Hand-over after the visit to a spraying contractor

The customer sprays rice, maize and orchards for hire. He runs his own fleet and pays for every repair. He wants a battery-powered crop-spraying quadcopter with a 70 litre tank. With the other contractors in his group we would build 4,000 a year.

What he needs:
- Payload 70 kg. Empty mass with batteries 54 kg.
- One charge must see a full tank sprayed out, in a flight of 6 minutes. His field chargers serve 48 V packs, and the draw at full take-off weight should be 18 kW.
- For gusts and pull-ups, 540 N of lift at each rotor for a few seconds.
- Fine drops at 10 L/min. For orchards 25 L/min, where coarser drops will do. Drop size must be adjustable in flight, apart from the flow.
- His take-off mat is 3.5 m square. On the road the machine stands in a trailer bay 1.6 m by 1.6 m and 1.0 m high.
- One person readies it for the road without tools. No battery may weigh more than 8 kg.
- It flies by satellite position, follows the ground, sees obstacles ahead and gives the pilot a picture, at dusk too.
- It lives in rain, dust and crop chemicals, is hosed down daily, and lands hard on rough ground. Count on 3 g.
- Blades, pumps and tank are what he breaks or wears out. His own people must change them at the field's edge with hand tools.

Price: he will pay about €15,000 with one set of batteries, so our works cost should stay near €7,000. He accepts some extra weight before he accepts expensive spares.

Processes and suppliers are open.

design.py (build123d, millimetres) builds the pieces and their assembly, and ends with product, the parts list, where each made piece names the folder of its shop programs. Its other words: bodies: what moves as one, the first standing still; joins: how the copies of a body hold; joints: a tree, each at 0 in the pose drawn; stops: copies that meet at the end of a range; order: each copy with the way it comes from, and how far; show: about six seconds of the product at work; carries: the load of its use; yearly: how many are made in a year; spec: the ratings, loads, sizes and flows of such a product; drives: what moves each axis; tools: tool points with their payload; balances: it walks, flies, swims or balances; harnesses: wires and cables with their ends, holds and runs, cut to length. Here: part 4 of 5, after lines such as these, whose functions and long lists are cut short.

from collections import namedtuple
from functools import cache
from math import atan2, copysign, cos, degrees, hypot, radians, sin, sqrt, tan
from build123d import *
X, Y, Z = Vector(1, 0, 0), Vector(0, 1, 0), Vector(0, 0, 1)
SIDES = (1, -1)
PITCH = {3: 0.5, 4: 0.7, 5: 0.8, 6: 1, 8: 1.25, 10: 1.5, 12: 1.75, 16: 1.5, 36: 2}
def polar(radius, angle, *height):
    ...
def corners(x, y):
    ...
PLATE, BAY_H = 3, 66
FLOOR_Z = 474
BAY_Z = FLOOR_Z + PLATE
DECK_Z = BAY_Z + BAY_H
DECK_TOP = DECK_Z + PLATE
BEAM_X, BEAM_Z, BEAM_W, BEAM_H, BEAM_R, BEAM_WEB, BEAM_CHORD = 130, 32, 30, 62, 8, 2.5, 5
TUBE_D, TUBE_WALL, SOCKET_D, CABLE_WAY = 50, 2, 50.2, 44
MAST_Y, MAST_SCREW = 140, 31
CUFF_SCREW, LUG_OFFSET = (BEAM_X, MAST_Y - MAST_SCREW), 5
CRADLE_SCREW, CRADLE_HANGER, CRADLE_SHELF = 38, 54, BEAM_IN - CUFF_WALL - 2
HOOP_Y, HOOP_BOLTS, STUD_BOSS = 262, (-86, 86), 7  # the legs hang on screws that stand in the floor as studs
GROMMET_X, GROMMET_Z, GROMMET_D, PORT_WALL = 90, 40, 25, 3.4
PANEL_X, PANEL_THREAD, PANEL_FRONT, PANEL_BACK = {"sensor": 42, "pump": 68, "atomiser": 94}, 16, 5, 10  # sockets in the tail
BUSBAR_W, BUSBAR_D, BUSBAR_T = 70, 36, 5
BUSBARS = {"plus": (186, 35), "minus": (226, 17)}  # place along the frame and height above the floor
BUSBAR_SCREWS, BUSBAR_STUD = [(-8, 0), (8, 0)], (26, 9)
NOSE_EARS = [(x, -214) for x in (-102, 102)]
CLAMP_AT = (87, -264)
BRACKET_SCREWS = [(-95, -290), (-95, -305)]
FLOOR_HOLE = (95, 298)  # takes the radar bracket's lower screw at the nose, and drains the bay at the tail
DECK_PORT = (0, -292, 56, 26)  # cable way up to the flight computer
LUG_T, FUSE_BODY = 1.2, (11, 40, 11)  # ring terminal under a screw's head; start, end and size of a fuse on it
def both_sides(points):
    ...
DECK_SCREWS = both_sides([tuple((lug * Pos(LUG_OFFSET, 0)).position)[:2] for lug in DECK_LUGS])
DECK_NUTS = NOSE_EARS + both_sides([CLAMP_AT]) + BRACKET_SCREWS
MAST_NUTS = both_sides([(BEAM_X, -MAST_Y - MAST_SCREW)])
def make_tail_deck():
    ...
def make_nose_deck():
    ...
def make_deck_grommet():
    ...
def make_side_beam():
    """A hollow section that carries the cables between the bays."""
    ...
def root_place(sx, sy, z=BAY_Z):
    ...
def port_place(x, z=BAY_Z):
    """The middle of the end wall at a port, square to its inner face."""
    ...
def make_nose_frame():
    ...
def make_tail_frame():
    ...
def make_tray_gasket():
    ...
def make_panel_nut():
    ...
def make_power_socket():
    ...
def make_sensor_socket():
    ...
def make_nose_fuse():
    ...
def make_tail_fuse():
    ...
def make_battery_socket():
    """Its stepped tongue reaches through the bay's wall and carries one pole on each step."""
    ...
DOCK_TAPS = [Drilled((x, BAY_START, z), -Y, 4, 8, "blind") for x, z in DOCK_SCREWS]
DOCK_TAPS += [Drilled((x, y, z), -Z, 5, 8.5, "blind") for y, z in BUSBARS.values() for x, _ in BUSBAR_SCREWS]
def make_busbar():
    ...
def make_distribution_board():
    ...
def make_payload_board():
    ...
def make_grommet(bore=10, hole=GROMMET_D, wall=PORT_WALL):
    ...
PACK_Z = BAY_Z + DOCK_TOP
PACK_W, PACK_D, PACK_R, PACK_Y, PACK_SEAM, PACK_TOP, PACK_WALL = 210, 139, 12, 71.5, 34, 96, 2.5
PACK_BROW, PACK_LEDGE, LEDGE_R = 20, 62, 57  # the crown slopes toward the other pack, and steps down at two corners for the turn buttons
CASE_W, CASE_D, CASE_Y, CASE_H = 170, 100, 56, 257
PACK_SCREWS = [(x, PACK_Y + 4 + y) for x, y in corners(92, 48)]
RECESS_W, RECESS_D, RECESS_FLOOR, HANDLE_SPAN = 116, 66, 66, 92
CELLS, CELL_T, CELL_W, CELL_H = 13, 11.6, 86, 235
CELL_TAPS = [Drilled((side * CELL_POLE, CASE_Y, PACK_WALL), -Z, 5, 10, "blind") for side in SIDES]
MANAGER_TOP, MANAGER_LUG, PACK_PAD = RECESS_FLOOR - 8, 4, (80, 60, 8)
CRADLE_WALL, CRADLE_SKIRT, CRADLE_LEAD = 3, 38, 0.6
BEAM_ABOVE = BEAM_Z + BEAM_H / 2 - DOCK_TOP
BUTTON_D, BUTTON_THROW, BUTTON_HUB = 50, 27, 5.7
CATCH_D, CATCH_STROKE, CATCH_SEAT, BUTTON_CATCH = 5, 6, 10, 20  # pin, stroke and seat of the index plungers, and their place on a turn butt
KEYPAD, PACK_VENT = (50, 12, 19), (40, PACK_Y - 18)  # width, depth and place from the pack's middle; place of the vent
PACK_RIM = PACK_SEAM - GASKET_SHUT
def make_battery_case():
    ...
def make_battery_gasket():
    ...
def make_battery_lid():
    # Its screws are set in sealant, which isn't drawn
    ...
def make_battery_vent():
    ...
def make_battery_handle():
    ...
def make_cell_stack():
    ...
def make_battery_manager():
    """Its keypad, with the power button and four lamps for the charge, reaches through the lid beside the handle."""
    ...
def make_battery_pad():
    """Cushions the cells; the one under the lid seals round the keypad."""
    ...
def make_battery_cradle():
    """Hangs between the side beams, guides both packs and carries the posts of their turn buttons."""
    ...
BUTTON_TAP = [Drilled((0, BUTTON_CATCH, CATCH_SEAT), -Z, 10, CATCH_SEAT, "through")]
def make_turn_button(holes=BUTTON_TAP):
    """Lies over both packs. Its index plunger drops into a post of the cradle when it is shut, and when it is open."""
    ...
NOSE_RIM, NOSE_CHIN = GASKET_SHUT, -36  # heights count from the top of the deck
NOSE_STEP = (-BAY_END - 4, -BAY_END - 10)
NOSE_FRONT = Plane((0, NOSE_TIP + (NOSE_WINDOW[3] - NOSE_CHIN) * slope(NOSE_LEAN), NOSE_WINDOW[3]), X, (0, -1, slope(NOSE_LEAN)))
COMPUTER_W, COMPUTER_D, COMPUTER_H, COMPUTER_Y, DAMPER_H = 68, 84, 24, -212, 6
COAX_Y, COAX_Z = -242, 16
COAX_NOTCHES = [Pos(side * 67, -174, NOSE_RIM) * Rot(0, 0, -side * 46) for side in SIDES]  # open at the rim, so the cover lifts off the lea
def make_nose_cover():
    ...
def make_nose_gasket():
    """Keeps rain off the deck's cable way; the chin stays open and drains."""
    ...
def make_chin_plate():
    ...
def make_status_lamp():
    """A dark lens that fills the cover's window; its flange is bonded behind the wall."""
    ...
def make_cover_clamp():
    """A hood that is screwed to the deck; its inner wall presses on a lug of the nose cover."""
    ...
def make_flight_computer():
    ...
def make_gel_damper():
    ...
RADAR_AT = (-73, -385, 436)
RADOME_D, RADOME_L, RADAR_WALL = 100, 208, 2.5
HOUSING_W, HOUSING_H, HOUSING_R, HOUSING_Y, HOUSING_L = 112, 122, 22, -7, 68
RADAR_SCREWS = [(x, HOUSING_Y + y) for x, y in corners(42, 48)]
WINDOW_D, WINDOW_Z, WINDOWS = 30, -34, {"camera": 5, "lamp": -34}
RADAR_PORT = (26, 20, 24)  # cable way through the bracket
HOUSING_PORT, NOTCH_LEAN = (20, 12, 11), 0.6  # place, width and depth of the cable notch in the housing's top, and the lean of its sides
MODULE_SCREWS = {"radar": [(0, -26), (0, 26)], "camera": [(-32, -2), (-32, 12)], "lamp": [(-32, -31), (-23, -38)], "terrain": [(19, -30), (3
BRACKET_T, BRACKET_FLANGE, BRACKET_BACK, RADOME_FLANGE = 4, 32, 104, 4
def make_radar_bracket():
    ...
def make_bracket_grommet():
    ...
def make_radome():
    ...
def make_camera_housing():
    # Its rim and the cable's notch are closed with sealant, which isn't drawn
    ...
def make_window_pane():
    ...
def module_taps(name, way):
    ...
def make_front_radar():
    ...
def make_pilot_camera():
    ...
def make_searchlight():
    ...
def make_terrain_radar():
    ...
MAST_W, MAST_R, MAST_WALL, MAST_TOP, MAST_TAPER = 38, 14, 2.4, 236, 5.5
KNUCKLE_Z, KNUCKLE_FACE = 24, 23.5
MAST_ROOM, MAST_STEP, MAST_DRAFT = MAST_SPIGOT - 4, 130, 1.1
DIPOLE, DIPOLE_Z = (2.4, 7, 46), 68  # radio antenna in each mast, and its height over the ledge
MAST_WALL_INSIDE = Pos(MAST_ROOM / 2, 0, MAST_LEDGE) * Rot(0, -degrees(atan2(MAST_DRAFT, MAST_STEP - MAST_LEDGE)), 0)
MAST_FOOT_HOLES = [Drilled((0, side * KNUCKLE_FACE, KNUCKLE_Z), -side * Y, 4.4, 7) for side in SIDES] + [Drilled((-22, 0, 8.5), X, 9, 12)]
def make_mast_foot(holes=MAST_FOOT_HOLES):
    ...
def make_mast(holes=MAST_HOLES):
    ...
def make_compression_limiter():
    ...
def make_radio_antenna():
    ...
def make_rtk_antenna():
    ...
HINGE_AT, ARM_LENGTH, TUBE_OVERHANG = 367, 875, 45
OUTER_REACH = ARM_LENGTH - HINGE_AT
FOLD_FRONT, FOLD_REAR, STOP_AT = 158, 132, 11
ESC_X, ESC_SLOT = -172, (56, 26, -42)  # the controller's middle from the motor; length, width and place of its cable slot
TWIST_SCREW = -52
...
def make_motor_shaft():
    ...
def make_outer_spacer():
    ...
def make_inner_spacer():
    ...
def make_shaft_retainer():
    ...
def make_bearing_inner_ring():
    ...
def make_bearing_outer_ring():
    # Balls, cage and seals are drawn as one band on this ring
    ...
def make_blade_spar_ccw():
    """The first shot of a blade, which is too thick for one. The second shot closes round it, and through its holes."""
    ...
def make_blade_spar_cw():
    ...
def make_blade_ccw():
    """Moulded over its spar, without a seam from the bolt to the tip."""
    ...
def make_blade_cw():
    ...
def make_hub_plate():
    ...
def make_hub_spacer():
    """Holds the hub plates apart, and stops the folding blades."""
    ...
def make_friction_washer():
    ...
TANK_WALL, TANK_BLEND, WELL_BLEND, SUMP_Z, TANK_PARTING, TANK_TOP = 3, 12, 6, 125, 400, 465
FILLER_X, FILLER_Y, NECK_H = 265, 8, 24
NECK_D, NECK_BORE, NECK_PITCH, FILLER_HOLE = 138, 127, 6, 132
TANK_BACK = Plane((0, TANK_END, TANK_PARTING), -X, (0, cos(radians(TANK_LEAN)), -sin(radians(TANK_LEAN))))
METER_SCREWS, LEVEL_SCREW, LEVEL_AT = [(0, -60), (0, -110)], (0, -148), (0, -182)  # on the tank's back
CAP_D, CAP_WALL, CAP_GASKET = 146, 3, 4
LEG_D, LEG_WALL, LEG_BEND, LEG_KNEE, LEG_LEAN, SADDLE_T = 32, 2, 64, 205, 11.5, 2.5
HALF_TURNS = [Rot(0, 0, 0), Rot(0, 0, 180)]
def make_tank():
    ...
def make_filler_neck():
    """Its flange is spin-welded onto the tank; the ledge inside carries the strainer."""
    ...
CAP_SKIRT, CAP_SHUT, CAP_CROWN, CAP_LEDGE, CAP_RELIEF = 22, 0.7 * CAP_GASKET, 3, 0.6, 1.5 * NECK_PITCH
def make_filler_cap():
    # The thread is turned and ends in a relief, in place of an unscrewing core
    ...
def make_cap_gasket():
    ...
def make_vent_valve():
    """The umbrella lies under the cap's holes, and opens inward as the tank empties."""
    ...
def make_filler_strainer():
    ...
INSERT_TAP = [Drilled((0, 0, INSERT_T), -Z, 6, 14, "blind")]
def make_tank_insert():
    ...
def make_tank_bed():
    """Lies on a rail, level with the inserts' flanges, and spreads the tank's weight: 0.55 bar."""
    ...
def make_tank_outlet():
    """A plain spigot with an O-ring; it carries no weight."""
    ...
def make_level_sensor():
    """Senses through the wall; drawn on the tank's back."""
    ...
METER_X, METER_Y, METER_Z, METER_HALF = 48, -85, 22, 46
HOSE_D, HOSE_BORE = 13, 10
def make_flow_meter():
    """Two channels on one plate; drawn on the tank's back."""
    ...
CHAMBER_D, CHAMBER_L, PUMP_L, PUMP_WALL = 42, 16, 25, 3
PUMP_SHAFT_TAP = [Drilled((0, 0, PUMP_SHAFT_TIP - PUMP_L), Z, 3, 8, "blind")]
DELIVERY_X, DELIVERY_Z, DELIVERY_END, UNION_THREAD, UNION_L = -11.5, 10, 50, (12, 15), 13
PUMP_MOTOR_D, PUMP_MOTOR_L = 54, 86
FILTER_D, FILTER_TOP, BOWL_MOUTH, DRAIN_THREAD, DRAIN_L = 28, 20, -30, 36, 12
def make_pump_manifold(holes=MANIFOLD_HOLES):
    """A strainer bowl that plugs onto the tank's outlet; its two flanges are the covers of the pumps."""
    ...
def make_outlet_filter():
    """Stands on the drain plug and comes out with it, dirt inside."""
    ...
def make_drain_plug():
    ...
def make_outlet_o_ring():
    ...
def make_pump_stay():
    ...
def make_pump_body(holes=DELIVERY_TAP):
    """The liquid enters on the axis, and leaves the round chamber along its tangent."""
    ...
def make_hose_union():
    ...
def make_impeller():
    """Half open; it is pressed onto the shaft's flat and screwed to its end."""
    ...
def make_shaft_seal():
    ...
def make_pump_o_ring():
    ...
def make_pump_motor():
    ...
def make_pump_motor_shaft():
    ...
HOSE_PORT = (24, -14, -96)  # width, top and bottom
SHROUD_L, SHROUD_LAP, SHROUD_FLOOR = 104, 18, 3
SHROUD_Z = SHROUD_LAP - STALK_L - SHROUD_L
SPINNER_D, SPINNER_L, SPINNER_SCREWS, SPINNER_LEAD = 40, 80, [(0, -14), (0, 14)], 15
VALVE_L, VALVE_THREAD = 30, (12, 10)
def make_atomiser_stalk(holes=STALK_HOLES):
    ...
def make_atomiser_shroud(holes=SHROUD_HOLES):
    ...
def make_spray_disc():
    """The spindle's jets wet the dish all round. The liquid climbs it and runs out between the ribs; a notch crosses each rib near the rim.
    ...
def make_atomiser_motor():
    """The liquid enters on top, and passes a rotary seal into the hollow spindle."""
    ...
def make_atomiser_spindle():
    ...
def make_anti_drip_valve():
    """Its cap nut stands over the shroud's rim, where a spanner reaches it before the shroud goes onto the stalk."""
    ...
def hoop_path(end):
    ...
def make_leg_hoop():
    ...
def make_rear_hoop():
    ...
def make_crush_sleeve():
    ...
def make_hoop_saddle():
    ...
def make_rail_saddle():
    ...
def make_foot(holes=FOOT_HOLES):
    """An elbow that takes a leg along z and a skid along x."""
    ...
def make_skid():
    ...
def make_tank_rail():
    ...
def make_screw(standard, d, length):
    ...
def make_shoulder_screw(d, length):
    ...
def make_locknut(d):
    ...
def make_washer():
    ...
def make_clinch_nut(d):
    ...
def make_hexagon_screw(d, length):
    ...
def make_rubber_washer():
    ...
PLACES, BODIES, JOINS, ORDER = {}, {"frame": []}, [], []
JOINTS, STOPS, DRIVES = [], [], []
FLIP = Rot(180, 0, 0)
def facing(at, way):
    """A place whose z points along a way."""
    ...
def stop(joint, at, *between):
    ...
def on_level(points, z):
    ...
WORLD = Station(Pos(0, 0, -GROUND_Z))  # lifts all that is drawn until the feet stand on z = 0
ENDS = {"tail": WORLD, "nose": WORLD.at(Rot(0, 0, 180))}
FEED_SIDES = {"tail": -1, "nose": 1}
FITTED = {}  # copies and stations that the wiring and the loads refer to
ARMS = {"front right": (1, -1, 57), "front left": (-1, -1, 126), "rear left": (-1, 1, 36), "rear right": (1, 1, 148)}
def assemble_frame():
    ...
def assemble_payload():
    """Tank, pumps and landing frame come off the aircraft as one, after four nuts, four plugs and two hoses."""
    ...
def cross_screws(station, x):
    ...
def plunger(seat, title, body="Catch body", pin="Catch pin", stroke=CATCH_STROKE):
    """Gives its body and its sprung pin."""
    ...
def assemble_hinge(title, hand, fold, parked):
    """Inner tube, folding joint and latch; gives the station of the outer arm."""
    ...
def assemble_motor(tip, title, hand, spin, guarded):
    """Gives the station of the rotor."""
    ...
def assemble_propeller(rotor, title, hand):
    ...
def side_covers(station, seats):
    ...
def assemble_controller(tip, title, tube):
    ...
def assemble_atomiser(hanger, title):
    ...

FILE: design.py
def assemble_front_housing(hanger):
    hanger.put("Front housing", way=-Z)
    hanger.screw("Button screw M4x10", on_level(HANGER_SCREWS, -HANGER_T), -Z)
    side_covers(hanger, STUB_COVERS)
    hanger.put("Housing cap", Pos(0, 0, -STUB_L), -Z)
    for side in SIDES:
        hanger.screw("Tapping screw 2.9x13", [(0, side * (STUB_FACE + 0.12), STUB_SCREW)], side * Y)

def parked_propeller(title):
    """Joint values at which a propeller's hub lies across its arm, with both blades folded toward the hinge."""
    sx, sy, angle = ARMS[title]
    hand, turn = -sx * sy, (root_place(sx, sy).orientation.Z + 90 - angle)
    return {f"{title} rotor": round(hand * turn % 360), f"{title} blade 1": 90, f"{title} blade 2": -90}


def assemble_arm(title):
    sx, sy, angle = ARMS[title]
    hand, rear = -sx * sy, sy > 0
    outer, tube = assemble_hinge(title, hand, FOLD_REAR if rear else FOLD_FRONT, parked_propeller(title))
    prong = Vector(0, *polar(1, -HOLDER_DROOP))
    collar = outer.at(Location(Plane((HOLDER_AT, 0, 0), (0, hand * sy * prong.Y, prong.Z), hand * sy * X)))
    outer.put("Blade holder", outer.frame.inverse() * collar.frame, X, 350, clamp=tube)
    collar.screw("Cap screw M4x16", [HOLDER_HOLES[0].at], Y)
    collar.screw("Locknut M4", [(-HOLDER_EAR[0], -HOLDER_EAR[2], 0)], -Y)
    tip = outer.at(Pos(OUTER_REACH, 0, 0))
    tip.put("Motor mount", way=X, travel=120, clamp=tube)
    cross_screws(tip, TWIST_SCREW)
    tip.screw("Cap screw M5x25", [(x, hand * sy * MOUNT_EAR, PINCH_Z) for x in PINCH_SCREWS], hand * sy * Y)
    tip.screw("Locknut M5", [(x, -hand * sy * MOUNT_EAR, PINCH_Z) for x in PINCH_SCREWS], -hand * sy * Y)
    rotor = assemble_motor(tip, title, hand, angle - root_place(sx, sy).orientation.Z, rear)
    assemble_controller(tip, title, tube)
    hanger = tip.at(Pos(HANGER_X, 0, MOUNT_FOOT))
    if rear:
        assemble_atomiser(hanger, title)
    else:
        assemble_front_housing(hanger)
    spoiler = tip.at(Plane.YZ.offset(TUBE_OVERHANG).location)
    spoiler.put("Spoiler")
    spoiler.screw("Button screw M4x10", on_level(SPOILER_SCREWS, 3), travel=45)
    FITTED[title, "tip"] = tip
    return rotor, title, hand


RADAR = WORLD.at(Location(Plane(RADAR_AT, Y, X)))
DECK = WORLD.at(Pos(0, 0, DECK_TOP))
WELL = WORLD.at(Pos(0, 0, PACK_Z))


def assemble_radar():
    bench = RADAR.aside()
    bench.put("Bracket grommet", Pos(*RADAR_PORT[:2], BRACKET_T / 2), travel=10, snap=bench.put("Radar bracket"))
    for piece, key in (("Pilot camera", "camera"), ("Searchlight", "lamp"), ("Terrain radar", "terrain")):
        bench.put(piece, way=-Z)
        bench.screw("Button screw M3x8", on_level(MODULE_SCREWS[key], BRACKET_T))
    bench.put("Front radar", Pos(0, 0, BRACKET_T))
    bench.screw("Button screw M3x8", on_level(MODULE_SCREWS["radar"], 0), -Z)
    WORLD.take("radar", bench, -Y, 60)
    DECK.screw("Button screw M4x10", on_level(BRACKET_SCREWS, BRACKET_T))
    ENDS["nose"].screw("Button screw M4x10", [(*FLOOR_HOLE, FLOOR_Z - BRACKET_T)], -Z)
    bench = RADAR.aside()
    housing = bench.put("Camera housing")
    bench.put_all("Window pane", [facing((-HOUSING_W / 2, y, WINDOW_Z), -X) for y in WINDOWS.values()], -X, glue=housing)
    RADAR.take("camera housing", bench, -Z, 70)
    RADAR.put("Radome", Pos(0, 0, BRACKET_T), travel=RADOME_L)
    RADAR.screw("Tapping screw 3.5x16", on_level(RADAR_SCREWS, BRACKET_T + RADOME_FLANGE))


def assemble_top():
    WORLD.put("Tail deck", Pos(0, 0, DECK_Z))
    bench = WORLD.at(Pos(0, 0, DECK_Z)).aside()
    deck = bench.put("Nose deck")
    bench.put_all("Clinch nut", [Pos(*at) * FLIP for at in DECK_NUTS], -Z, press=deck)
    bench.put_all("Mast nut", [Pos(*at) * FLIP for at in MAST_NUTS], -Z, press=deck)
    bench.put("Deck grommet", travel=10, snap=deck)
    WORLD.take("nose deck", bench, Z, 30)
    WORLD.screw("Button screw M5x12", on_level(DECK_SCREWS + both_sides([CUFF_SCREW]), DECK_TOP))
    ENDS["nose"].screw("Button screw M5x12", on_level(DECK_SCREWS, DECK_TOP))
    WELL.put("Battery cradle", travel=80)
    WELL.screw("Button screw M5x8", on_level(corners(BEAM_X, CRADLE_SCREW), BEAM_ABOVE + CRADLE_WALL))
    for side, turn in zip(SIDES, HALF_TURNS):
        mast = DECK.at(Pos(side * BEAM_X, -MAST_Y, 0) * turn)
        mast.put_all("Compression limiter", [Pos(0, way * MAST_SCREW, 0) for way in SIDES], travel=8, press=mast.put("Mast foot"))
        mast.screw("Button screw M5x16", [(0, way * MAST_SCREW, 4) for way in SIDES])
        bench = mast.aside()
        stem = bench.put("Mast")
        bench.at(MAST_WALL_INSIDE).put("Radio antenna", Pos(0, 0, DIPOLE_Z), -Z, MAST_STEP, glue=stem)
        bench.put("RTK antenna", Pos(0, 0, MAST_TOP), glue=stem)
        mast.take("right mast" if side > 0 else "left mast", bench, Z, 75)
    for piece, way in (("Cap screw M4x55", -1), ("Locknut M4", 1)):
        DECK.screw(piece, on_level(both_sides([(BEAM_X, way * KNUCKLE_FACE - MAST_Y)]), KNUCKLE_Z), way * Y)
    dampers = DECK.put_all("Gel damper", [Pos(x, COMPUTER_Y + y, 0) for x, y in corners(COMPUTER_W / 2 - 10, COMPUTER_D / 2 - 10)], glue=deck)
    computer = DECK.put("Flight computer", Pos(0, COMPUTER_Y, DAMPER_H))
    JOINS.extend([computer, damper, "glue"] for damper in dampers)
    assemble_radar()
    DECK.put("Nose gasket", glue=deck)
    bench = DECK.aside()
    cover = bench.put("Nose cover")
    bench.at(NOSE_FRONT.location).put("Status lamp", way=-Z, travel=20, glue=cover)
    bench.put("Chin plate", Pos(0, NOSE_STEP[1] - 40, NOSE_CHIN - 1.5), -Z, glue=cover)
    DECK.take("nose", bench, Z, 90)
    DECK.screw("Button screw M4x10", on_level(NOSE_EARS, NOSE_RIM + 3))
    DECK.put_all("Cover clamp", [Pos(side * CLAMP_AT[0], CLAMP_AT[1], 0) * turn for side, turn in zip(SIDES, HALF_TURNS)], travel=70)
    DECK.screw("Button screw M4x10", on_level(both_sides([CLAMP_AT]), 3), travel=45)


def assemble_batteries():
    buttons = ("right turn button", "left turn button")
    opened = {f"{title} catch": CATCH_STROKE for title in buttons} | dict.fromkeys(buttons, 180)
    for title, turn in zip(("rear battery", "front battery"), HALF_TURNS):
        pack = WELL.at(turn).joint(title, "slide", (0, CASE_Y, 0), Z, range=[0, CASE_H + 70], comes_out=True, holds_by="hand", after=opened)
        bench = pack.aside()
        case = bench.put("Battery case")
        padded = bench.aside()
        cells = padded.put("Cell stack")
        for side in SIDES:
            padded.put("Battery pad", Pos(side * CELLS * CELL_T / 2, CASE_Y, -CASE_H / 2) * Rot(0, side * 90, 0), side * X, glue=cells)
        bench.take(f"{title} cells", padded, Z, 300)
        manager = bench.put("Battery manager", travel=60)
        bench.screw("Button screw M5x12", [Z * MANAGER_LUG + tap.at for tap in CELL_TAPS], travel=70)
        bench.put("Battery pad", Pos(0, PACK_Y, MANAGER_TOP), glue=manager)
        bench.put("Battery gasket", Pos(0, PACK_Y, PACK_RIM), glue=case)
        top = bench.aside()
        top.put("Battery vent", Pos(*PACK_VENT, RECESS_FLOOR), glue=top.put("Battery lid"))
        top.put("Battery handle", Pos(0, PACK_Y, RECESS_FLOOR))
        top.screw("Tapping screw 3.5x16", [(side * HANDLE_SPAN / 2, PACK_Y, RECESS_FLOOR - PACK_WALL) for side in SIDES], -Z)
        bench.take(f"{title} lid", top, Z, 30)
        bench.screw("Tapping screw 3.5x16", on_level(PACK_SCREWS, PACK_SEAM + PACK_WALL), travel=75)
        pack.take(title, bench, Z, CASE_H + 70)
        stop(title, 0, case, "Battery cradle-1")
    for title, turn in zip(buttons, HALF_TURNS):
        seat = WELL.at(turn * Pos(BEAM_X, 0, PACK_LEDGE))
        button, turning = seat.joint(title, "hinge", (0, 0, 0), Z, after={f"{title} catch": CATCH_STROKE}), JOINTS[-1]
        button.put("Turn button")
        seat.put("Rubber washer", Pos(0, 0, BUTTON_HUB))
        seat.screw("Shoulder screw 6x50", [(0, 0, BEAM_ABOVE + 50 - PACK_LEDGE)], travel=65)
        turning["holds_by"] = [plunger(button.at(Pos(BUTTON_TAP[0].at)), f"{title} catch")[1], "Battery cradle-1"]


def assemble_fillers():
    for side, title, rim in zip(SIDES, ("right cap", "left cap"), FITTED["necks"]):
        neck = WORLD.at(Pos(side * FILLER_X, FILLER_Y, TANK_TOP + NECK_H))
        neck.put("Filler strainer", Pos(0, 0, -NECK_H), travel=90, rests=rim)
        closing = neck.joint(title, "screw", (0, 0, 0), Z, pitch=NECK_PITCH, range=[0, 1440], comes_out=True).at(Pos(0, 0, CAP_SHUT))
        bench = closing.aside()
        cap = bench.put("Filler cap")
        bench.put("Cap gasket", Pos(0, 0, -CAP_GASKET), -Z, press=cap)
        bench.put("Vent valve", Pos(0, 0, CAP_CROWN), -Z, snap=cap)
        closing.take(title, bench, Z, 5 * NECK_PITCH)
        ORDER[-1] |= {"lead": NECK_PITCH, "at": neck.point(0, 0, 0)}


assemble_frame()
assemble_payload()
ROTORS = [assemble_arm(title) for title in ARMS]
assemble_top()
for rotor_station in ROTORS:
    assemble_propeller(*rotor_station)
assemble_fillers()
assemble_batteries()


# ---------------------------------------------------------------- Wiring
# Rails
#   48 V, 384 A in hover at 124 kg (406 A at 132 kg) and 824 A for seconds: two packs of 400 A in parallel, each with its own switch and fuse, on the busbars of their bay.
#     A link joins the bays; if a pack drops out it carries 190 A for the landing. Fuses on the busbars feed the nose (5 A) and the tail (30 A).
#   12 V, twice 3 A: converters on the distribution board. One feeds the flight computer alone; the other feeds radars and searchlight, and backs the first.
#   12 V and 3.3 V, 0.5 A: converters on each controller board and on the payload board.
# Loads
#   Rotor motors, 90 A each in hover at 124 kg (96 A at 132 kg) and 200 A for seconds: controller board, by the arm's harness and the motor's leads. They need no encoder and no brake.
#     At 0.159 N m/A the conducting phases carry 151 A in hover (123 A rms), and 250 A at 40 N m.
#   Pumps, 3.1 A each, and atomisers, 8 A each: drivers of their own, fused and commanded by the payload board, through sealed sockets in the tail.
#   Flow meter and level sensor: inputs of the payload board, through sealed sockets in the tail.
#   Radars and searchlight: distribution board, by the sensor harness. Camera, RTK and radio antennas and status lamp: flight computer.
#   The packs report cells, current and heat on the CAN bus, through their sockets.
#   Stop: over the radio link and the CAN bus, or by the buttons on the packs.

HOVER_AMPS, PEAK_AMPS, PHASE_AMPS = 90, 200, 123
SPRAY_LOADS = {"pump": (150, 5, "3x0.5", "AWG20"), "atomiser": (380, 10, "3x1.0", "AWG16")}  # watts, fuse, cable and wires in the bay
# Pin 1 of each socket on its board, in the order of their numbers.
NOSE_SOCKETS = {"feed": (40, -12), "computer": (6, 19), "front radar": (26, 19), "terrain radar": (28, 10), "searchlight": (28, -8),
                "front left": (58, -17), "front right": (-33, -24), "link": (54, -24), "battery": (14, -22)}
TAIL_SOCKETS = {"feed": (-44, -14), "left atomiser": (-59, 13), "left pump": (-32, 13), "right pump": (24, 13), "right atomiser": (51, 13),
                "flow meter": (4, 21), "level sensor": (-10, 21), "rear left": (-60, -17), "rear right": (58, -17), "link": (-56, -24), "battery": (14, -22)}
HARNESSES, BAYS_FITTED = [], "Grommet-1"
POWER_WIRES = {"plus": ("+48V", "16 mm2 silicone red", 2), "minus": ("GND", "16 mm2 silicone black", 1)}  # net, wire and pin
TUBULAR_LUG = {"mm2": 25}  # tubular cable lug 25 mm2 for M5
CAN_CORES = [("CANH", "yellow", 0.05), ("CANL", "green", 0.05)]


def harness(name, after, ends, runs, **more):
    HARNESSES.append({"name": name, "after": after, "ends": ends, "runs": runs, **more})


def socket(bay, name, **more):
    board, sockets = ("Payload board-1", TAIL_SOCKETS) if bay == "tail" else ("Distribution board-1", NOSE_SOCKETS)
    return {"board": board, "ref": f"J{list(sockets).index(name) + 1}", "keyed": "by the length of its lead", **more}


def terminal(station, on, by, at, out, row=None, **more):
    return {"on": on, "by": by, "at": station.point(*at), "out": station.way(out), **({"row": station.way(row)} if row else {}), **more}


def hold(station, at, along, **by):
    return {**by, "at": station.point(*at), "along": station.way(along)}


def lug(bay, pole, side, row):
    """A ring terminal on a busbar's stud; its wire leaves sideways."""
    y, z = BUSBARS[pole]
    return terminal(ENDS[bay], FITTED[bay, pole][side, row], "ring M5", (side * BUSBAR_STUD[0], y + row * BUSBAR_STUD[1], BAY_Z + z + BUSBAR_T), side * X, Z)


def cable(kind, start, end, cores):
    return {"kind": kind, "from": start, "to": end, "cores": [[net, str(pin), str(pin), colour, amps] for pin, (net, colour, amps) in enumerate(cores, 1)]}


def loose_wires(size, start, end, cores):
    return [[net, f"{start}.{pin}", f"{end}.{pin}", f"{size} {colour}", amps] for pin, (net, colour, amps) in enumerate(cores, 1)]


def supply_cores(net, amps):
    return [(net, "red", amps), ("GND", "black", amps)]


def hose(start, end):
    return {"kind": f"black PVC hose {HOSE_D}x{HOSE_BORE}", "d": HOSE_D, "from": start, "to": end}


def wire_arm(title):
    sx, sy, _ = ARMS[title]
    bay, side = "tail" if sy > 0 else "nose", sx * sy
    (hinge, *_), tip, board = FITTED[title, "tubes"], FITTED[title, "tip"], FITTED[title, "board"]
    ends = {pole: lug(bay, pole, side, 1) for pole in BUSBARS}
    ends |= {"bus": socket(bay, title), "feed": {"board": board, "ref": "J1", "out": tip.way(-Z)}, "node": {"board": board, "ref": "J2"}}
    holds = {name: hold(hinge, (x, 0, 0), X, by=bung) for name, x, bung in zip(("inner", "outer"), BUNGS, FITTED[title, "bungs"])}
    # Each loom is drawn through its bungs before these are pushed into the tubes; the order lays it afterwards
    runs = [["plus", 175, "inner"], ["minus", 165, "inner"], ["bus", 190 if title == "front right" else 165, hinge.point(-HINGE_AT - 18, 0, 8), "inner"],
            ["inner", BUNGS[1] - BUNGS[0] + 85, "outer"], ["outer", 190, "feed"], ["outer", 145, "node"]]
    harness(f"{title} arm", FITTED[title, "tray"], ends, runs, holds=holds, cables=[cable("2x0.14 twisted pair cable", "bus", "node", CAN_CORES)],
            wires=[[net, f"{pole}.1", f"feed.{pin}", wire, HOVER_AMPS] for pole, (net, wire, pin) in POWER_WIRES.items()])
    for phase, screw, (x, y) in zip("UVW", FITTED[title, "phases"], PHASE_TERMINALS):
        ends = {"lug": terminal(tip, screw, "ring M5", (ESC_X + x, y, ESC_BOARD_TOP + TERMINAL_H), X, Z, **TUBULAR_LUG),
                "coil": terminal(tip, FITTED[title, "stator"], "lead", (STATOR_LEADS, y, PHASE_Z), -X)}
        harness(f"{title} phase {phase}", screw, ends, [["lug", 44, "coil"]], wires=[[phase, "lug.1", "coil.1", "25 mm2 silicone black", PHASE_AMPS]])


def wire_frame():
    def through_beam(side):
        way = [(BEAM_X - 10, 182), (BEAM_X, 140)]
        return [WORLD.point(side * x, end * y, BAY_Z + BAY_H / 2) for end in SIDES for x, y in way[::end]]

    ends = {f"{bay} {pole}": lug(bay, pole, side, -1) | TUBULAR_LUG for bay, side in zip(ENDS, SIDES) for pole in BUSBARS}
    holds = {bay: hold(WORLD, (95, end * 196, BAY_Z + BAY_H / 2), X) for bay, end in zip(ENDS, SIDES)}
    harness("power link", BAYS_FITTED, ends, [[end, 64 if "plus" in end else 68, end.split()[0]] for end in ends] + [{"via": ["tail", 460, *through_beam(1), "nose"], "cover": "braid"}], holds=holds,
            wires=[[net, f"tail {pole}.1", f"nose {pole}.1", wire.replace("16", "25"), 60] for pole, (net, wire, _) in POWER_WIRES.items()])
    harness("bus link", BAYS_FITTED, {bay: socket(bay, "link") for bay in ENDS}, [["tail", 630, *through_beam(-1), "nose"]],
            cables=[cable("2x0.14 twisted pair cable", "tail", "nose", CAN_CORES)])
    for bay, size, amps, lengths in (("tail", "AWG12", 23, (130, 88)), ("nose", "AWG16", 1, (120, 70))):
        end, side, (y, z) = ENDS[bay], FEED_SIDES[bay], BUSBARS["plus"]
        fused = terminal(end, FITTED[bay, "fuse"], "lead", (side * (BUSBAR_STUD[0] + FUSE_BODY[1]), y - BUSBAR_STUD[1], BAY_Z + z + BUSBAR_T), side * X)
        harness(f"{bay} feed", BAYS_FITTED, {"board": socket(bay, "feed"), "plus": fused, "minus": lug(bay, "minus", side, -1)},
                [[pole, length, "board"] for pole, length in zip(POWER_WIRES, lengths)],
                wires=[[net, f"{pole}.1", f"board.{pin}", wire.replace("16 mm2", size), amps] for pole, (net, wire, pin) in POWER_WIRES.items()])
        y, z = BUSBARS["minus"]
        pack = terminal(end, FITTED[bay, "dock"], "lead", (0, y + BUSBAR_D / 2, BAY_Z + z - 3), Y, X, pitch=2)
        harness(f"{bay} battery data", BAYS_FITTED, {"pack": pack, "board": socket(bay, "battery")}, [{"via": ["pack", 40, "board"], "cover": "twisted"}],
                wires=loose_wires("AWG26", "pack", "board", CAN_CORES))


def tail_port(unit, side, title, size, cores):
    """Wires a socket of the tail to the payload board, and gives the end of the angled plug outside."""
    port, copy = FITTED[unit, side]
    ends = {"board": socket("tail", title), "socket": terminal(port, copy, "lead", (0, 0, -PANEL_BACK), -Z)}
    harness(f"{title} socket", BAYS_FITTED, ends, [["board", 55, "socket"]], wires=loose_wires(size, "board", "socket", cores))
    return terminal(port, copy, "M12 4" if unit == "sensor" else "M12 power 4", (0, 0, PANEL_FRONT), Z, exit=[0, 0, -1], keyed="by the length of its lead")


def spray_output(unit, side, name):
    """The plug and the cable of a pump's or an atomiser's motor."""
    (watts, _, kind, size), k = SPRAY_LOADS[unit], list(TAIL_SOCKETS).index(f"{name} {unit}")
    cores = supply_cores(f"FUSED{k}", round(watts / 48, 1)) + [(f"SPEED{k}", "white", 0.01)]
    return tail_port(unit, side, f"{name} {unit}", size, cores), cable(f"{kind} robot cable", "plug", "motor", cores)


def wire_spray(side, name):
    def by(x, y, z):
        return WORLD.point(side * x, y, z)

    arm = f"rear {name}"
    (pump, union, motor), (hinge, inner, outer), (stalk, valve, spinner) = FITTED[f"{name} pump"], FITTED[arm, "tubes"], FITTED[arm, "atomiser"]
    back, channel = WORLD.at(TANK_BACK.location), -side * METER_X
    ends = {"pump": terminal(pump, union, "fitting", (DELIVERY_X, DELIVERY_END + UNION_L, DELIVERY_Z), Y), "meter": terminal(back, "Flow meter-1", "fitting", (channel, METER_Y - METER_HALF, METER_Z), -Y)}
    harness(f"{name} pump hose", "@spraying system", ends, [["pump", 274, "meter"]], cables=[hose("pump", "meter")])

    if side > 0:
        sensor, signals, length, lead = "flow meter", ["FLOW1", "FLOW2"], 195, terminal(back, "Flow meter-1", "lead", (-12, METER_Y + 13, METER_Z), Y)
    else:
        sensor, signals, length, lead = "level sensor", ["LEVEL"], 355, terminal(back, "Level sensor-1", "lead", (*LEVEL_AT, 14), Z)
    cores = supply_cores("+12V", 0.1) + [(net, colour, 0.01) for net, colour in zip(signals, ("white", "blue"))]
    harness(sensor, "@spraying system", {"plug": tail_port("sensor", side, sensor, "AWG24", cores), "sensor": lead}, [["plug", length, "sensor"]],
            cables=[cable(f"{len(cores)}x0.14 cable", "plug", "sensor", cores)])

    plug, lead = spray_output("pump", side, name)
    foot, knee, shoulder = hoop_path("rear")[::side][:3]
    holds = {}
    for title, start, end, at in (("knee", shoulder, knee, 125), ("ankle", knee, foot, 150)):
        down = (end - start).normalized()
        holds[title] = hold(WORLD.at(Pos(0, HOOP_Y, 0)), start + down * at + side * Y.cross(down) * (LEG_D / 2 + 2.8), down, tie="Rear hoop-1")
    harness(f"{name} pump lead", "@spraying system", {"plug": plug, "motor": terminal(pump, motor, "lead", (0, 0, PUMP_L + PUMP_MOTOR_L), Z)},
            [["plug", 240, by(140, 322, 410), "knee", 186, "ankle", 225, "motor"]], holds=holds, cables=[lead])

    plug, lead = spray_output("atomiser", side, name)
    top, under_tube = SHROUD_Z + SHROUD_FLOOR + SPINNER_L, -TUBE_D / 2 - 9.8
    ends = {"plug": plug, "motor": terminal(stalk, spinner, "lead", (-SPINNER_LEAD, 0, top), Z), "valve": terminal(stalk, valve, "fitting", (0, 0, top + VALVE_L), Z, after=valve),
            "meter": terminal(back, "Flow meter-1", "fitting", (channel, METER_Y + METER_HALF, METER_Z), Y)}
    holds = {"root": hold(hinge, (-210, 0, under_tube), X, tie=inner), "before": hold(hinge, (-150, 0, under_tube), X, tie=inner),
             "past": hold(hinge, (150, 0, under_tube), X, tie=outer), "fork": hold(stalk, (0, 0, -125), -Z)}
    runs = [["plug", 250, by(125, 335, 445), by(200, 305, 462), "root"], ["meter", 320, by(80, 325, 435), by(190, 297, 458), "root"],
            ["root", 60, "before", 315, hinge.point(0, -side * 26, -48), "past", 425, stalk.point(-70, 0, -24), stalk.point(-26, 0, sum(HOSE_PORT[1:]) / 2), "fork"], ["fork", 94, "motor"], ["fork", 58, "valve"]]
    harness(f"{name} spray line", f"@{arm} atomiser", ends, runs, holds=holds, cables=[lead, hose("meter", "valve")])


def wire_nose():
    def computer(by, x):
        return terminal(DECK, "Flight computer-1", by, (x, COMPUTER_Y - COMPUTER_D / 2, COAX_Z), -Y, X)

    harness("computer", "Flight computer-1", {"board": socket("nose", "computer", after=BAYS_FITTED), "computer": computer("JST PH 5", -4)}, [["board", 90, "computer"]],
            cables=[cable("5x0.14 twisted pair cable", "board", "computer", supply_cores("+12V", 1.2) + CAN_CORES + [("LIGHT", "white", 0.01)])])
    harness("status lamp", "Nose gasket-1", {"lamp": terminal(DECK.at(NOSE_FRONT.location), "Status lamp-1", "lead", (16, 0, -12), -Z, X, pitch=2), "computer": computer("JST GH 2", 16)},
            [["lamp", 185, "computer"]], wires=loose_wires("AWG26", "computer", "lamp", supply_cores("STATUS", 0.2)))
    for k, (side, turn) in enumerate(zip(SIDES, HALF_TURNS)):
        mast = DECK.at(Pos(side * BEAM_X, -MAST_Y, 0) * turn)
        notch, pairs = DECK.at(COAX_NOTCHES[k]), {"helix": "receiver", "dipole": "radio"}
        ends = {"helix": terminal(mast, f"RTK antenna-{k + 1}", "lead", (0, 0, MAST_TOP - 8), -Z),
                "dipole": terminal(mast.at(MAST_WALL_INSIDE), f"Radio antenna-{k + 1}", "lead", (-DIPOLE[0] / 2, 0, DIPOLE_Z), -Z)}
        ends |= {port: terminal(DECK, "Flight computer-1", "U.FL", (side * COMPUTER_W / 2, COAX_Y, z), side * X, exit=DECK.way(Y)) for port, z in zip(pairs.values(), (COAX_Z, COAX_Z + 7))}
        runs = [[antenna, length, mast.point(7, 0, KNUCKLE_Z + 4), mast.point(*MAST_FOOT_HOLES[-1].at), "tape"] for antenna, length in zip(pairs, (285, 130))]
        runs += [["tape", 108, notch.point(0, 0, 3), port] for port in pairs.values()]
        harness(f"mast {k + 1}", "Nose gasket-1", ends, runs, holds={"tape": hold(notch, (0, 20, 0.3), -Y, by="tape", on="Nose deck-1")},
                cables=[{"kind": "coax", "d": 1.37, "from": antenna, "to": port, "amps": 0.05} for antenna, port in pairs.items()])
    ends = {f"{name} plug": socket("nose", name, fitted_in_place=True, after=BAYS_FITTED) for name in ("front radar", "terrain radar", "searchlight")}
    ends |= {"camera plug": computer("JST GH 4", -22), "front radar": terminal(RADAR, "Front radar-1", "lead", (11, 8, 70), X), "terrain radar": terminal(RADAR, "Terrain radar-1", "lead", (26, -19, -26), Y),
             "searchlight": terminal(RADAR, "Searchlight-1", "lead", (-17.5, WINDOWS["lamp"] + 8, WINDOW_Z), X), "camera": terminal(RADAR, "Pilot camera-1", "lead", (-17.5, WINDOWS["camera"], WINDOW_Z), X)}
    holds = {"grommet": hold(ENDS["nose"].at(port_place(GROMMET_X)), (0, 0, 0), Z, by="Grommet-1"),
             "housing": hold(RADAR, (HOUSING_PORT[0], HOUSING_Y + HOUSING_H / 2 - 1.5, -4.8), -Y, by="glue", on="Radar bracket-1")}
    lengths = {"front radar": (90, 120), "terrain radar": (85, 80), "searchlight": (95, 110), "camera": (160, 80)}
    ways = {"camera": [DECK.point(-16, DECK_PORT[1], -PLATE / 2), ENDS["nose"].at(port_place(GROMMET_X)).point(0, 0, -14)]}
    runs = [run for name, (bay, housing) in lengths.items() for run in ([f"{name} plug", bay, *ways.get(name, ()), "grommet"], ["housing", housing, name])] + [["grommet", 75, "housing"]]
    cables = [cable("4x0.14 twisted pair cable", f"{name} plug", name, supply_cores("SENSORS", amps) + CAN_CORES) for name, amps in (("front radar", 0.85), ("terrain radar", 0.2))]
    cables += [cable("2x0.14 cable", "searchlight plug", "searchlight", [("SENSORS", "red", 0.35), ("LIGHT_RETURN", "black", 0.35)]),
               {"kind": "USB cable", "d": 3, "from": "camera plug", "to": "camera", "amps": 0.2}]
    harness("sensors", "@radar", ends, runs, holds=holds, cables=cables)


wire_frame()
for arm_title in ARMS:
    wire_arm(arm_title)
wire_spray(1, "right")
wire_spray(-1, "left")
wire_nose()


def copies(piece, shape):
    return [place * shape for place in PLACES[piece]]


if __name__ == "__main__":
    assembly = Compound(children=[
        *copies("Nose frame", make_nose_frame()),  # Nose frame
        *copies("Tail frame", make_tail_frame()),  # Tail frame
        *copies("Tail deck", make_tail_deck()),  # Tail deck
        *copies("Nose deck", make_nose_deck()),  # Nose deck
        *copies("Side beam", make_side_beam()),  # Side beam
        *copies("Tray gasket", make_tray_gasket()),  # Tray gasket
        *copies("Busbar", make_busbar()),  # Busbar
        *copies("Distribution board", make_distribution_board()),  # Distribution board
        *copies("Payload board", make_payload_board()),  # Payload board
        *copies("Battery case", make_battery_case()),  # Battery case
        *copies("Battery gasket", make_battery_gasket()),  # Battery gasket
        *copies("Battery lid", make_battery_lid()),  # Battery lid
        *copies("Battery handle", make_battery_handle()),  # Battery handle
        *copies("Battery pad", make_battery_pad()),  # Battery pad
        *copies("Battery cradle", make_battery_cradle()),  # Battery cradle
        *copies("Turn button", make_turn_button()),  # Turn button
        *copies("Nose cover", make_nose_cover()),  # Nose cover
        *copies("Nose gasket", make_nose_gasket()),  # Nose gasket
        *copies("Chin plate", make_chin_plate()),  # Chin plate
        *copies("Cover clamp", make_cover_clamp()),  # Cover clamp
        *copies("Radar bracket", make_radar_bracket()),  # Radar bracket
        *copies("Radome", make_radome()),  # Radome
        *copies("Camera housing", make_camera_housing()),  # Camera housing
        *copies("Window pane", make_window_pane()),  # Window pane
        *copies("Mast foot", make_mast_foot()),  # Mast foot
        *copies("Mast", make_mast()),  # Mast
        *copies("Inner tube", make_inner_tube()),  # Inner tube
        *copies("Outer tube", make_outer_tube()),  # Outer tube
        *copies("Fixed hinge right", make_fixed_hinge_right()),  # Fixed hinge right
        *copies("Fixed hinge left", make_fixed_hinge_left()),  # Fixed hinge left
        *copies("Moving hinge front right", make_moving_hinge_front_right()),  # Moving hinge front right
        *copies("Moving hinge front left", make_moving_hinge_front_left()),  # Moving hinge front left
        *copies("Moving hinge rear left", make_moving_hinge_rear_left()),  # Moving hinge rear left
        *copies("Moving hinge rear right", make_moving_hinge_rear_right()),  # Moving hinge rear right
        *copies("Tube bung", make_tube_bung()),  # Tube bung
        *copies("End bung", make_end_bung()),  # End bung
        *copies("Hinge pin", make_hinge_pin()),  # Hinge pin
        *copies("Latch eccentric", make_latch_eccentric()),  # Latch eccentric
        *copies("Latch lever", make_latch_lever()),  # Latch lever
        *copies("Blade holder", make_blade_holder()),  # Blade holder
        *copies("Motor mount", make_motor_mount()),  # Motor mount
        *copies("Spoiler", make_spoiler()),  # Spoiler
        *copies("Front housing", make_front_housing()),  # Front housing
        *copies("Housing cap", make_housing_cap()),  # Housing cap
        *copies("Side cover", make_side_cover()),  # Side cover
        *copies("Motor guard", make_motor_guard()),  # Motor guard
        *copies("Controller tray", make_controller_tray()),  # Controller tray
        *copies("Controller gasket", make_controller_gasket()),  # Controller gasket
        *copies("Phase grommet", make_phase_grommet()),  # Phase grommet
        *copies("Controller clamp", make_controller_clamp()),  # Controller clamp
        *copies("Controller lid", make_controller_lid()),  # Controller lid
        *copies("Controller board", make_controller_board()),  # Controller board
        *copies("Thermal pad", make_thermal_pad()),  # Thermal pad
        *copies("Motor base", make_motor_base()),  # Motor base
        *copies("Motor bell", make_motor_bell()),  # Motor bell
        *copies("Motor shaft", make_motor_shaft()),  # Motor shaft
        *copies("Outer spacer", make_outer_spacer()),  # Outer spacer
        *copies("Inner spacer", make_inner_spacer()),  # Inner spacer
        *copies("Shaft retainer", make_shaft_retainer()),  # Shaft retainer
        *copies("Blade spar CCW", make_blade_spar_ccw()),  # Blade spar CCW
        *copies("Blade spar CW", make_blade_spar_cw()),  # Blade spar CW
        *copies("Blade CCW", make_blade_ccw()),  # Blade CCW
        *copies("Blade CW", make_blade_cw()),  # Blade CW
        *copies("Hub plate", make_hub_plate()),  # Hub plate
        *copies("Hub spacer", make_hub_spacer()),  # Hub spacer
        *copies("Friction washer", make_friction_washer()),  # Friction washer
        *copies("Tank", make_tank()),  # Tank
        *copies("Filler neck", make_filler_neck()),  # Filler neck
        *copies("Filler cap", make_filler_cap()),  # Filler cap
        *copies("Cap gasket", make_cap_gasket()),  # Cap gasket
        *copies("Pump manifold", make_pump_manifold()),  # Pump manifold
        *copies("Pump body", make_pump_body()),  # Pump body
        *copies("Impeller", make_impeller()),  # Impeller
        *copies("Pump stay", make_pump_stay()),  # Pump stay
        *copies("Atomiser stalk", make_atomiser_stalk()),  # Atomiser stalk
        *copies("Atomiser shroud", make_atomiser_shroud()),  # Atomiser shroud
        *copies("Spray disc", make_spray_disc()),  # Spray disc
        *copies("Leg hoop", make_leg_hoop()),  # Leg hoop
        *copies("Rear hoop", make_rear_hoop()),  # Rear hoop
        *copies("Crush sleeve", make_crush_sleeve()),  # Crush sleeve
        *copies("Hoop saddle", make_hoop_saddle()),  # Hoop saddle
        *copies("Rail saddle", make_rail_saddle()),  # Rail saddle

        *copies("Foot", make_foot()),  # Foot
        *copies("Skid", make_skid()),  # Skid
        *copies("Tank rail", make_tank_rail()),  # Tank rail
        *copies("Tank bed", make_tank_bed()),  # Tank bed
        *copies("Battery socket", make_battery_socket()),  # Battery socket
        *copies("Nose fuse", make_nose_fuse()),  # Nose fuse
        *copies("Tail fuse", make_tail_fuse()),  # Tail fuse
        *copies("Power socket", make_power_socket()),  # Power socket
        *copies("Sensor socket", make_sensor_socket()),  # Sensor socket
        *copies("Panel nut", make_panel_nut()),  # Panel nut
        *copies("Grommet", make_grommet()),  # Grommet
        *copies("Deck grommet", make_deck_grommet()),  # Deck grommet
        *copies("Bracket grommet", make_bracket_grommet()),  # Bracket grommet
        *copies("Cell stack", make_cell_stack()),  # Cell stack
        *copies("Battery manager", make_battery_manager()),  # Battery manager
        *copies("Battery vent", make_battery_vent()),  # Battery vent
        *copies("Rubber washer", make_rubber_washer()),  # Rubber washer
        *copies("Status lamp", make_status_lamp()),  # Status lamp
        *copies("Flight computer", make_flight_computer()),  # Flight computer
        *copies("Gel damper", make_gel_damper()),  # Gel damper
        *copies("Front radar", make_front_radar()),  # Front radar
        *copies("Pilot camera", make_pilot_camera()),  # Pilot camera
        *copies("Searchlight", make_searchlight()),  # Searchlight
        *copies("Terrain radar", make_terrain_radar()),  # Terrain radar
        *copies("RTK antenna", make_rtk_antenna()),  # RTK antenna
        *copies("Radio antenna", make_radio_antenna()),  # Radio antenna
        *copies("Compression limiter", make_compression_limiter()),  # Compression limiter
        *copies("Hinge bush", make_hinge_bush()),  # Hinge bush
        *copies("Disc spring", make_disc_spring()),  # Disc spring
        *copies("Snap body", make_snap_body()),  # Snap body
        *copies("Snap button", make_snap_button()),  # Snap button
        *copies("Catch body", make_catch_body()),  # Catch body
        *copies("Catch pin", make_catch_pin()),  # Catch pin
        *copies("Stator", make_stator()),  # Stator
        *copies("Phase terminal", make_phase_terminal()),  # Phase terminal
        *copies("Magnet ring", make_magnet_ring()),  # Magnet ring
        *copies("Bearing outer ring", make_bearing_outer_ring()),  # Bearing outer ring
        *copies("Bearing inner ring", make_bearing_inner_ring()),  # Bearing inner ring
        *copies("Vent valve", make_vent_valve()),  # Vent valve
        *copies("Filler strainer", make_filler_strainer()),  # Filler strainer
        *copies("Tank insert", make_tank_insert()),  # Tank insert
        *copies("Tank outlet", make_tank_outlet()),  # Tank outlet
        *copies("Level sensor", make_level_sensor()),  # Level sensor
        *copies("Flow meter", make_flow_meter()),  # Flow meter
        *copies("Outlet filter", make_outlet_filter()),  # Outlet filter
        *copies("Outlet O-ring", make_outlet_o_ring()),  # Outlet O-ring
        *copies("Drain plug", make_drain_plug()),  # Drain plug
        *copies("Shaft seal", make_shaft_seal()),  # Shaft seal
        *copies("Pump O-ring", make_pump_o_ring()),  # Pump O-ring
        *copies("Hose union", make_hose_union()),  # Hose union
        *copies("Pump motor", make_pump_motor()),  # Pump motor
        *copies("Pump motor shaft", make_pump_motor_shaft()),  # Pump motor shaft
        *copies("Atomiser motor", make_atomiser_motor()),  # Atomiser motor
        *copies("Atomiser spindle", make_atomiser_spindle()),  # Atomiser spindle
        *copies("Anti-drip valve", make_anti_drip_valve()),  # Anti-drip valve
        *copies("Washer M6", make_washer()),  # Washer M6
        *copies("Clinch nut", make_clinch_nut(4)),  # Clinch nut
        *copies("Mast nut", make_clinch_nut(5)),  # Mast nut
        *copies("Hexagon screw M6x55", make_hexagon_screw(6, 55)),  # Hexagon screw M6x55
        *copies("Cap screw M4x16", make_screw("ISO4762", 4, 16)),  # Cap screw M4x16
        *copies("Cap screw M4x40", make_screw("ISO4762", 4, 40)),  # Cap screw M4x40
        *copies("Cap screw M4x45", make_screw("ISO4762", 4, 45)),  # Cap screw M4x45
        *copies("Cap screw M4x55", make_screw("ISO4762", 4, 55)),  # Cap screw M4x55
        *copies("Cap screw M5x25", make_screw("ISO4762", 5, 25)),  # Cap screw M5x25
        *copies("Cap screw M5x40", make_screw("ISO4762", 5, 40)),  # Cap screw M5x40
        *copies("Cap screw M5x50", make_screw("ISO4762", 5, 50)),  # Cap screw M5x50
        *copies("Cap screw M6x16", make_screw("ISO4762", 6, 16)),  # Cap screw M6x16
        *copies("Cap screw M6x50", make_screw("ISO4762", 6, 50)),  # Cap screw M6x50
        *copies("Button screw M3x6", make_screw("ISO7380", 3, 6)),  # Button screw M3x6
        *copies("Button screw M3x8", make_screw("ISO7380", 3, 8)),  # Button screw M3x8
        *copies("Button screw M4x10", make_screw("ISO7380", 4, 10)),  # Button screw M4x10
        *copies("Button screw M5x8", make_screw("ISO7380", 5, 8)),  # Button screw M5x8
        *copies("Button screw M5x12", make_screw("ISO7380", 5, 12)),  # Button screw M5x12
        *copies("Button screw M5x16", make_screw("ISO7380", 5, 16)),  # Button screw M5x16
        *copies("Button screw M5x45", make_screw("ISO7380", 5, 45)),  # Button screw M5x45
        *copies("Button screw M6x12", make_screw("ISO7380", 6, 12)),  # Button screw M6x12
        *copies("Button screw M6x35", make_screw("ISO7380", 6, 35)),  # Button screw M6x35
        *copies("Button screw M8x16", make_screw("ISO7380", 8, 16)),  # Button screw M8x16
        *copies("Tapping screw 2.9x9.5", make_screw("TAPPING", 2.9, 9.5)),  # Tapping screw 2.9x9.5
        *copies("Tapping screw 2.9x13", make_screw("TAPPING", 2.9, 13)),  # Tapping screw 2.9x13
        *copies("Tapping screw 3.5x16", make_screw("TAPPING", 3.5, 16)),  # Tapping screw 3.5x16
        *copies("Shoulder screw 6x50", make_shoulder_screw(6, 50)),  # Shoulder screw 6x50
        *copies("Shoulder screw 10x25", make_shoulder_screw(10, 25)),  # Shoulder screw 10x25
        *copies("Locknut M4", make_locknut(4)),  # Locknut M4
        *copies("Locknut M5", make_locknut(5)),  # Locknut M5
        *copies("Locknut M6", make_locknut(6)),  # Locknut M6
        *copies("Locknut M8", make_locknut(8)),  # Locknut M8
    ])


# ---------------------------------------------------------------- Product

def thread(male, d, start, along, length):
    return {"male": male, "d": d, "pitch": PITCH[d], "from": list(Vector(start)), "to": list(Vector(start) + along * length)}


def tapped(holes):
    return [thread(False, hole.d, hole.at, hole.along, hole.depth) for hole in holes]


def made(piece, material, finish, **more):
    return {piece: {"folder": piece.lower().replace(" ", "_"), "material": material, "finish": finish, **more}}


ALU, DIE_CAST = "aluminium 6061-T6", "aluminium A380"
CHILL_CAST = "aluminium A356"
FOAM = "foam"  # closed-cell EPDM, with an adhesive face where it is glued
GAP_FILLER = "silicone"  # filled with ceramic, 6 W/m K, 40 Shore 00
NYLON = "PA6-GF30"
ANODISED, COATED, BLACK, CHARCOAL = "black anodised", "#26282b paint", "#1a1a1c plastic", "#34363a plastic"
FRAMELESS_MOTOR = "frameless outrunner motor 136 x 30, 36 slots and 42 magnets, 48 V 4700 W 60 rpm/V"
PUMP_MOTOR = "sealed brushless motor with driver 48 V 150 W 9000 rpm"
ATOMISER_MOTOR = "sealed brushless atomiser motor with driver, hollow shaft and rotary seal, 48 V 380 W 16000 rpm"
CATCH = "spring index plunger M10 with pin 5"
SNAP = "press-in spring plunger 10 x 11 with flat pin 8"
PIECES = {
    **made("Nose frame", CHILL_CAST, COATED),
    **made("Tail frame", CHILL_CAST, COATED),
    **made("Tail deck", ALU, ANODISED),
    **made("Nose deck", ALU, ANODISED),
    **made("Side beam", ALU, ANODISED),
    **made("Tray gasket", FOAM, "black rubber"),
    **made("Busbar", "copper", "copper"),
    **made("Distribution board", "FR4", "green plastic"),
    **made("Payload board", "FR4", "green plastic"),
    **made("Battery case", "PC-ABS V0", "#85867f plastic"),
    **made("Battery gasket", FOAM, "black rubber"),
    **made("Battery lid", "PC-ABS V0", "#9d9d95 plastic"),
    **made("Battery handle", NYLON, BLACK),
    **made("Battery pad", FOAM, "black rubber"),
    **made("Battery cradle", NYLON, BLACK),
    **made("Turn button", NYLON, BLACK),
    **made("Nose cover", "PC-ABS", "#e23a1e plastic"),
    **made("Nose gasket", FOAM, "black rubber"),
    **made("Chin plate", "PC", BLACK),
    **made("Cover clamp", NYLON, CHARCOAL),
    **made("Radar bracket", "aluminium 5052-H32", "#4a4c4e paint"),
    **made("Radome", "ASA", CHARCOAL),
    **made("Camera housing", "ASA", CHARCOAL),
    **made("Window pane", "acrylic", "#8f949a plastic"),
    **made("Mast foot", NYLON, BLACK),
    **made("Mast", "ASA", CHARCOAL),
    **made("Inner tube", "aluminium 7075-T6", ANODISED),
    **made("Outer tube", "aluminium 7075-T6", ANODISED),
    **made("Fixed hinge right", CHILL_CAST, COATED),
    **made("Fixed hinge left", CHILL_CAST, COATED),
    **made("Moving hinge front right", CHILL_CAST, COATED),
    **made("Moving hinge front left", CHILL_CAST, COATED),
    **made("Moving hinge rear left", CHILL_CAST, COATED),
    **made("Moving hinge rear right", CHILL_CAST, COATED),
    **made("Tube bung", "rubber EPDM", "black rubber"),
    **made("End bung", "rubber EPDM", "black rubber"),
    **made("Hinge pin", "stainless steel 304", "stainless steel"),
    **made("Latch eccentric", "stainless steel 304", "stainless steel"),
    **made("Latch lever", CHILL_CAST, "#d8352c paint"),
    **made("Blade holder", NYLON, BLACK),
    **made("Motor mount", ALU, ANODISED),
    **made("Spoiler", NYLON, CHARCOAL),
    **made("Front housing", NYLON, BLACK),
    **made("Housing cap", NYLON, CHARCOAL),
    **made("Side cover", "PC", BLACK),
    **made("Motor guard", NYLON, CHARCOAL),
    **made("Controller tray", "PA6-GF30 V0", BLACK),
    **made("Controller gasket", FOAM, "black rubber"),
    **made("Phase grommet", "rubber EPDM", "black rubber"),
    **made("Controller clamp", NYLON, BLACK),
    **made("Controller lid", DIE_CAST, COATED),
    **made("Controller board", "FR4", "green plastic"),
    **made("Thermal pad", GAP_FILLER, "grey rubber"),
    **made("Motor base", DIE_CAST, COATED),
    **made("Motor bell", ALU, ANODISED),
    **made("Motor shaft", "stainless steel 420", "stainless steel"),
    **made("Outer spacer", ALU, "aluminium"),
    **made("Inner spacer", ALU, "aluminium"),
    **made("Shaft retainer", "stainless steel 304", "stainless steel"),
    **made("Blade spar CCW", NYLON, "#45464a plastic"),
    **made("Blade spar CW", NYLON, "#45464a plastic"),
    **made("Blade CCW", NYLON, "#45464a plastic"),
    **made("Blade CW", NYLON, "#45464a plastic"),
    **made("Hub plate", "aluminium 7075-T6", ANODISED),
    **made("Hub spacer", ALU, ANODISED),
    **made("Friction washer", "PTFE", "white plastic"),
    **made("Tank", "HDPE", "#e4e6e8 plastic"),
    **made("Filler neck", "HDPE", "#e4e6e8 plastic"),
    **made("Filler cap", "PP", CHARCOAL),
    **made("Cap gasket", FOAM, "black rubber"),
    **made("Pump manifold", "PP-GF30", BLACK),
    **made("Pump body", "PP-GF30", BLACK),
    **made("Impeller", "PP-GF30", BLACK),
    **made("Pump stay", "aluminium 5052-H32", COATED),
    **made("Atomiser stalk", NYLON, BLACK),
    **made("Atomiser shroud", NYLON, BLACK),
    **made("Spray disc", "acetal (POM)", BLACK),
    **made("Leg hoop", ALU, ANODISED),
    **made("Rear hoop", ALU, ANODISED),
    **made("Crush sleeve", "aluminium 7075-T6", "aluminium"),
    **made("Hoop saddle", ALU, ANODISED),
    **made("Rail saddle", ALU, ANODISED),
    **made("Foot", NYLON, BLACK),
    **made("Skid", ALU, ANODISED),
    **made("Tank rail", ALU, ANODISED),
    **made("Tank bed", "aluminium 5052-H32", ANODISED),
    "Battery socket": {"bought": "battery socket 60 V 400 A, two poles with twin M5 terminals, two data contacts with leads", "grams": 230, "finish": BLACK, "threads": tapped(DOCK_TAPS)},
    **{f"{bay} fuse": {"bought": f"bolt-on fuse holder with lead and fuse 58 V {amps} A", "grams": 12, "finish": BLACK} for bay, amps in (("Nose", 5), ("Tail", 30))},
    **{f"{kind} socket": {"bought": f"{name} panel socket IP67, 4 poles {amps} A, with leads", "grams": 14, "finish": "stainless steel",
                          "threads": [thread(True, PANEL_THREAD, (0, 0, 0), -Z, PANEL_BACK)]} for kind, name, amps in (("Power", "M12 power", 16), ("Sensor", "M12", 4))},
    "Panel nut": {"bought": "panel nut M16 x 1.5", "grams": 3, "finish": "brass", "material": "brass C360", "threads": [thread(False, PANEL_THREAD, (0, 0, 0), Z, 3)]},
    "Grommet": {"bought": "open grommet 25 x 10", "grams": 4, "finish": "black rubber", "material": "rubber EPDM"},
    "Deck grommet": {"bought": "oblong grommet 56 x 26", "grams": 4, "finish": "black rubber", "material": "rubber EPDM"},
    "Bracket grommet": {"bought": "open grommet 24 x 20", "grams": 2, "finish": "black rubber", "material": "rubber EPDM"},
    "Cell stack": {"bought": "lithium pouch cell stack 13S 48 V 20 Ah with M5 poles", "grams": 5600, "finish": "aluminium", "threads": tapped(CELL_TAPS)},
    "Battery manager": {"bought": "housed battery management unit 13S 400 A (600 A for 10 s) with protection, precharge switch, fuse, thermistor, CAN, keypad and plug",
                        "grams": 480, "finish": BLACK, "material": "PC-ABS V0"},
    "Battery vent": {"bought": "self-adhesive vent and burst membrane 14", "grams": 0.1, "finish": BLACK},
    "Rubber washer": {"bought": "rubber washer 6 x 11 x 3", "grams": 0.3, "finish": "black rubber", "material": "rubber EPDM"},
    "Status lamp": {"bought": "LED status lamp 12 V 2 W", "grams": 25, "finish": BLACK},
    "Flight computer": {"bought": "sealed flight computer 12 V 10 W with inertial sensors, RTK receiver and radio", "grams": 210, "finish": ANODISED},
    "Gel damper": {"bought": "self-adhesive gel damper 14 x 6", "grams": 1, "finish": "grey rubber", "material": "silicone"},
    "Front radar": {"bought": "imaging radar 12 V 10 W, 1.5 to 100 m, CAN", "grams": 320, "finish": BLACK, "threads": tapped(module_taps("radar", Z))},
    "Pilot camera": {"bought": "pilot camera 12 V 2 W", "grams": 40, "finish": BLACK, "threads": tapped(module_taps("camera", -Z))},
    "Searchlight": {"bought": "LED searchlight 12 V 4 W", "grams": 45, "finish": "aluminium", "threads": tapped(module_taps("lamp", -Z))},
    "Terrain radar": {"bought": "terrain radar 12 V 2 W, CAN", "grams": 60, "finish": BLACK, "threads": tapped(module_taps("terrain", -Z))},
    "RTK antenna": {"bought": "helical RTK antenna 25 x 48", "grams": 22, "finish": BLACK},
    "Radio antenna": {"bought": "self-adhesive dipole antenna 2.4 and 5.8 GHz", "grams": 3, "finish": BLACK},
    "Compression limiter": {"bought": "compression limiter 5.3 x 8 x 4", "finish": "stainless steel", "material": "stainless steel 304"},
    "Hinge bush": {"bought": "flanged bronze bush 10 x 12 x 9", "grams": 4, "finish": "bronze", "material": "bronze"},
    "Disc spring": {"bought": "disc spring DIN 2093 B 20 x 10.2 x 0.8, stainless", "grams": 1.5, "finish": "stainless steel", "flexible": True},
    "Snap body": {"bought": SNAP, "grams": 2, "finish": "stainless steel", "material": "stainless steel 304"},
    "Snap button": {"bought": SNAP, "grams": 2, "finish": "blackened steel"},
    "Catch body": {"bought": CATCH, "grams": 12, "finish": "blackened steel", "threads": [thread(True, 10, (0, 0, 0), -Z, CATCH_SEAT - 0.5)]},
    "Catch pin": {"bought": CATCH, "grams": 8, "finish": BLACK},
    "Phase terminal": {"bought": "solder-in power terminal M5 160 A", "grams": 3, "finish": "brass", "material": "brass C360", "threads": tapped(TERMINAL_TAP)},
    "Stator": {"bought": FRAMELESS_MOTOR, "grams": 1050, "finish": "copper"},
    "Magnet ring": {"bought": FRAMELESS_MOTOR, "grams": 560, "finish": "blackened steel", "material": "mild steel S235"},
    "Bearing outer ring": {"bought": "BEARING 6004"},
    "Bearing inner ring": {"bought": "BEARING 6004"},
    "Vent valve": {"bought": "umbrella vent valve 22", "grams": 1, "finish": "grey rubber", "material": "silicone"},
    "Filler strainer": {"bought": "stainless mesh filler strainer 126", "grams": 45, "finish": "stainless steel"},
    "Tank insert": {"bought": "spin-weld tank insert with a closed brass M6 thread", "grams": 9, "finish": "white plastic", "material": "HDPE", "threads": tapped(INSERT_TAP)},
    "Tank outlet": {"bought": "spin-weld tank outlet with plug-in spigot 36", "grams": 13, "finish": "white plastic", "material": "HDPE"},
    "Level sensor": {"bought": "contactless level sensor 12 V 0.2 W", "grams": 20, "finish": BLACK},
    "Flow meter": {"bought": "twin flow meter 12 V 1 W, 20 L/min a channel", "grams": 210, "finish": BLACK},
    "Outlet filter": {"bought": "suction filter cartridge 32 x 38, 50 mesh", "grams": 8, "finish": "blue plastic", "material": "PP"},
    "Outlet O-ring": {"bought": "ORING 33.5x2"},
    "Drain plug": {"bought": "winged drain plug M36 x 2 with seal", "grams": 13, "finish": BLACK, "material": "PP", "threads": [thread(True, DRAIN_THREAD, (0, 0, 0), Z, DRAIN_L)]},
    "Shaft seal": {"bought": "pressure shaft seal 8 x 16 x 5 with PTFE lip in an FKM-covered case, for 5 bar at 5 m/s", "grams": 2, "finish": "black rubber", "material": "rubber FKM"},
    "Pump O-ring": {"bought": "ORING 62x2"},
    "Hose union": {"bought": "hose union M12 with cap nut for hose 13 x 10", "grams": 7, "finish": BLACK, "material": "PP-GF30", "threads": [thread(True, UNION_THREAD[0], (0, 0, 0), -Z, UNION_THREAD[1])]},
    "Pump motor": {"bought": PUMP_MOTOR, "grams": 470, "finish": ANODISED},
    "Pump motor shaft": {"bought": PUMP_MOTOR, "grams": 21, "finish": "stainless steel", "threads": tapped(PUMP_SHAFT_TAP)},
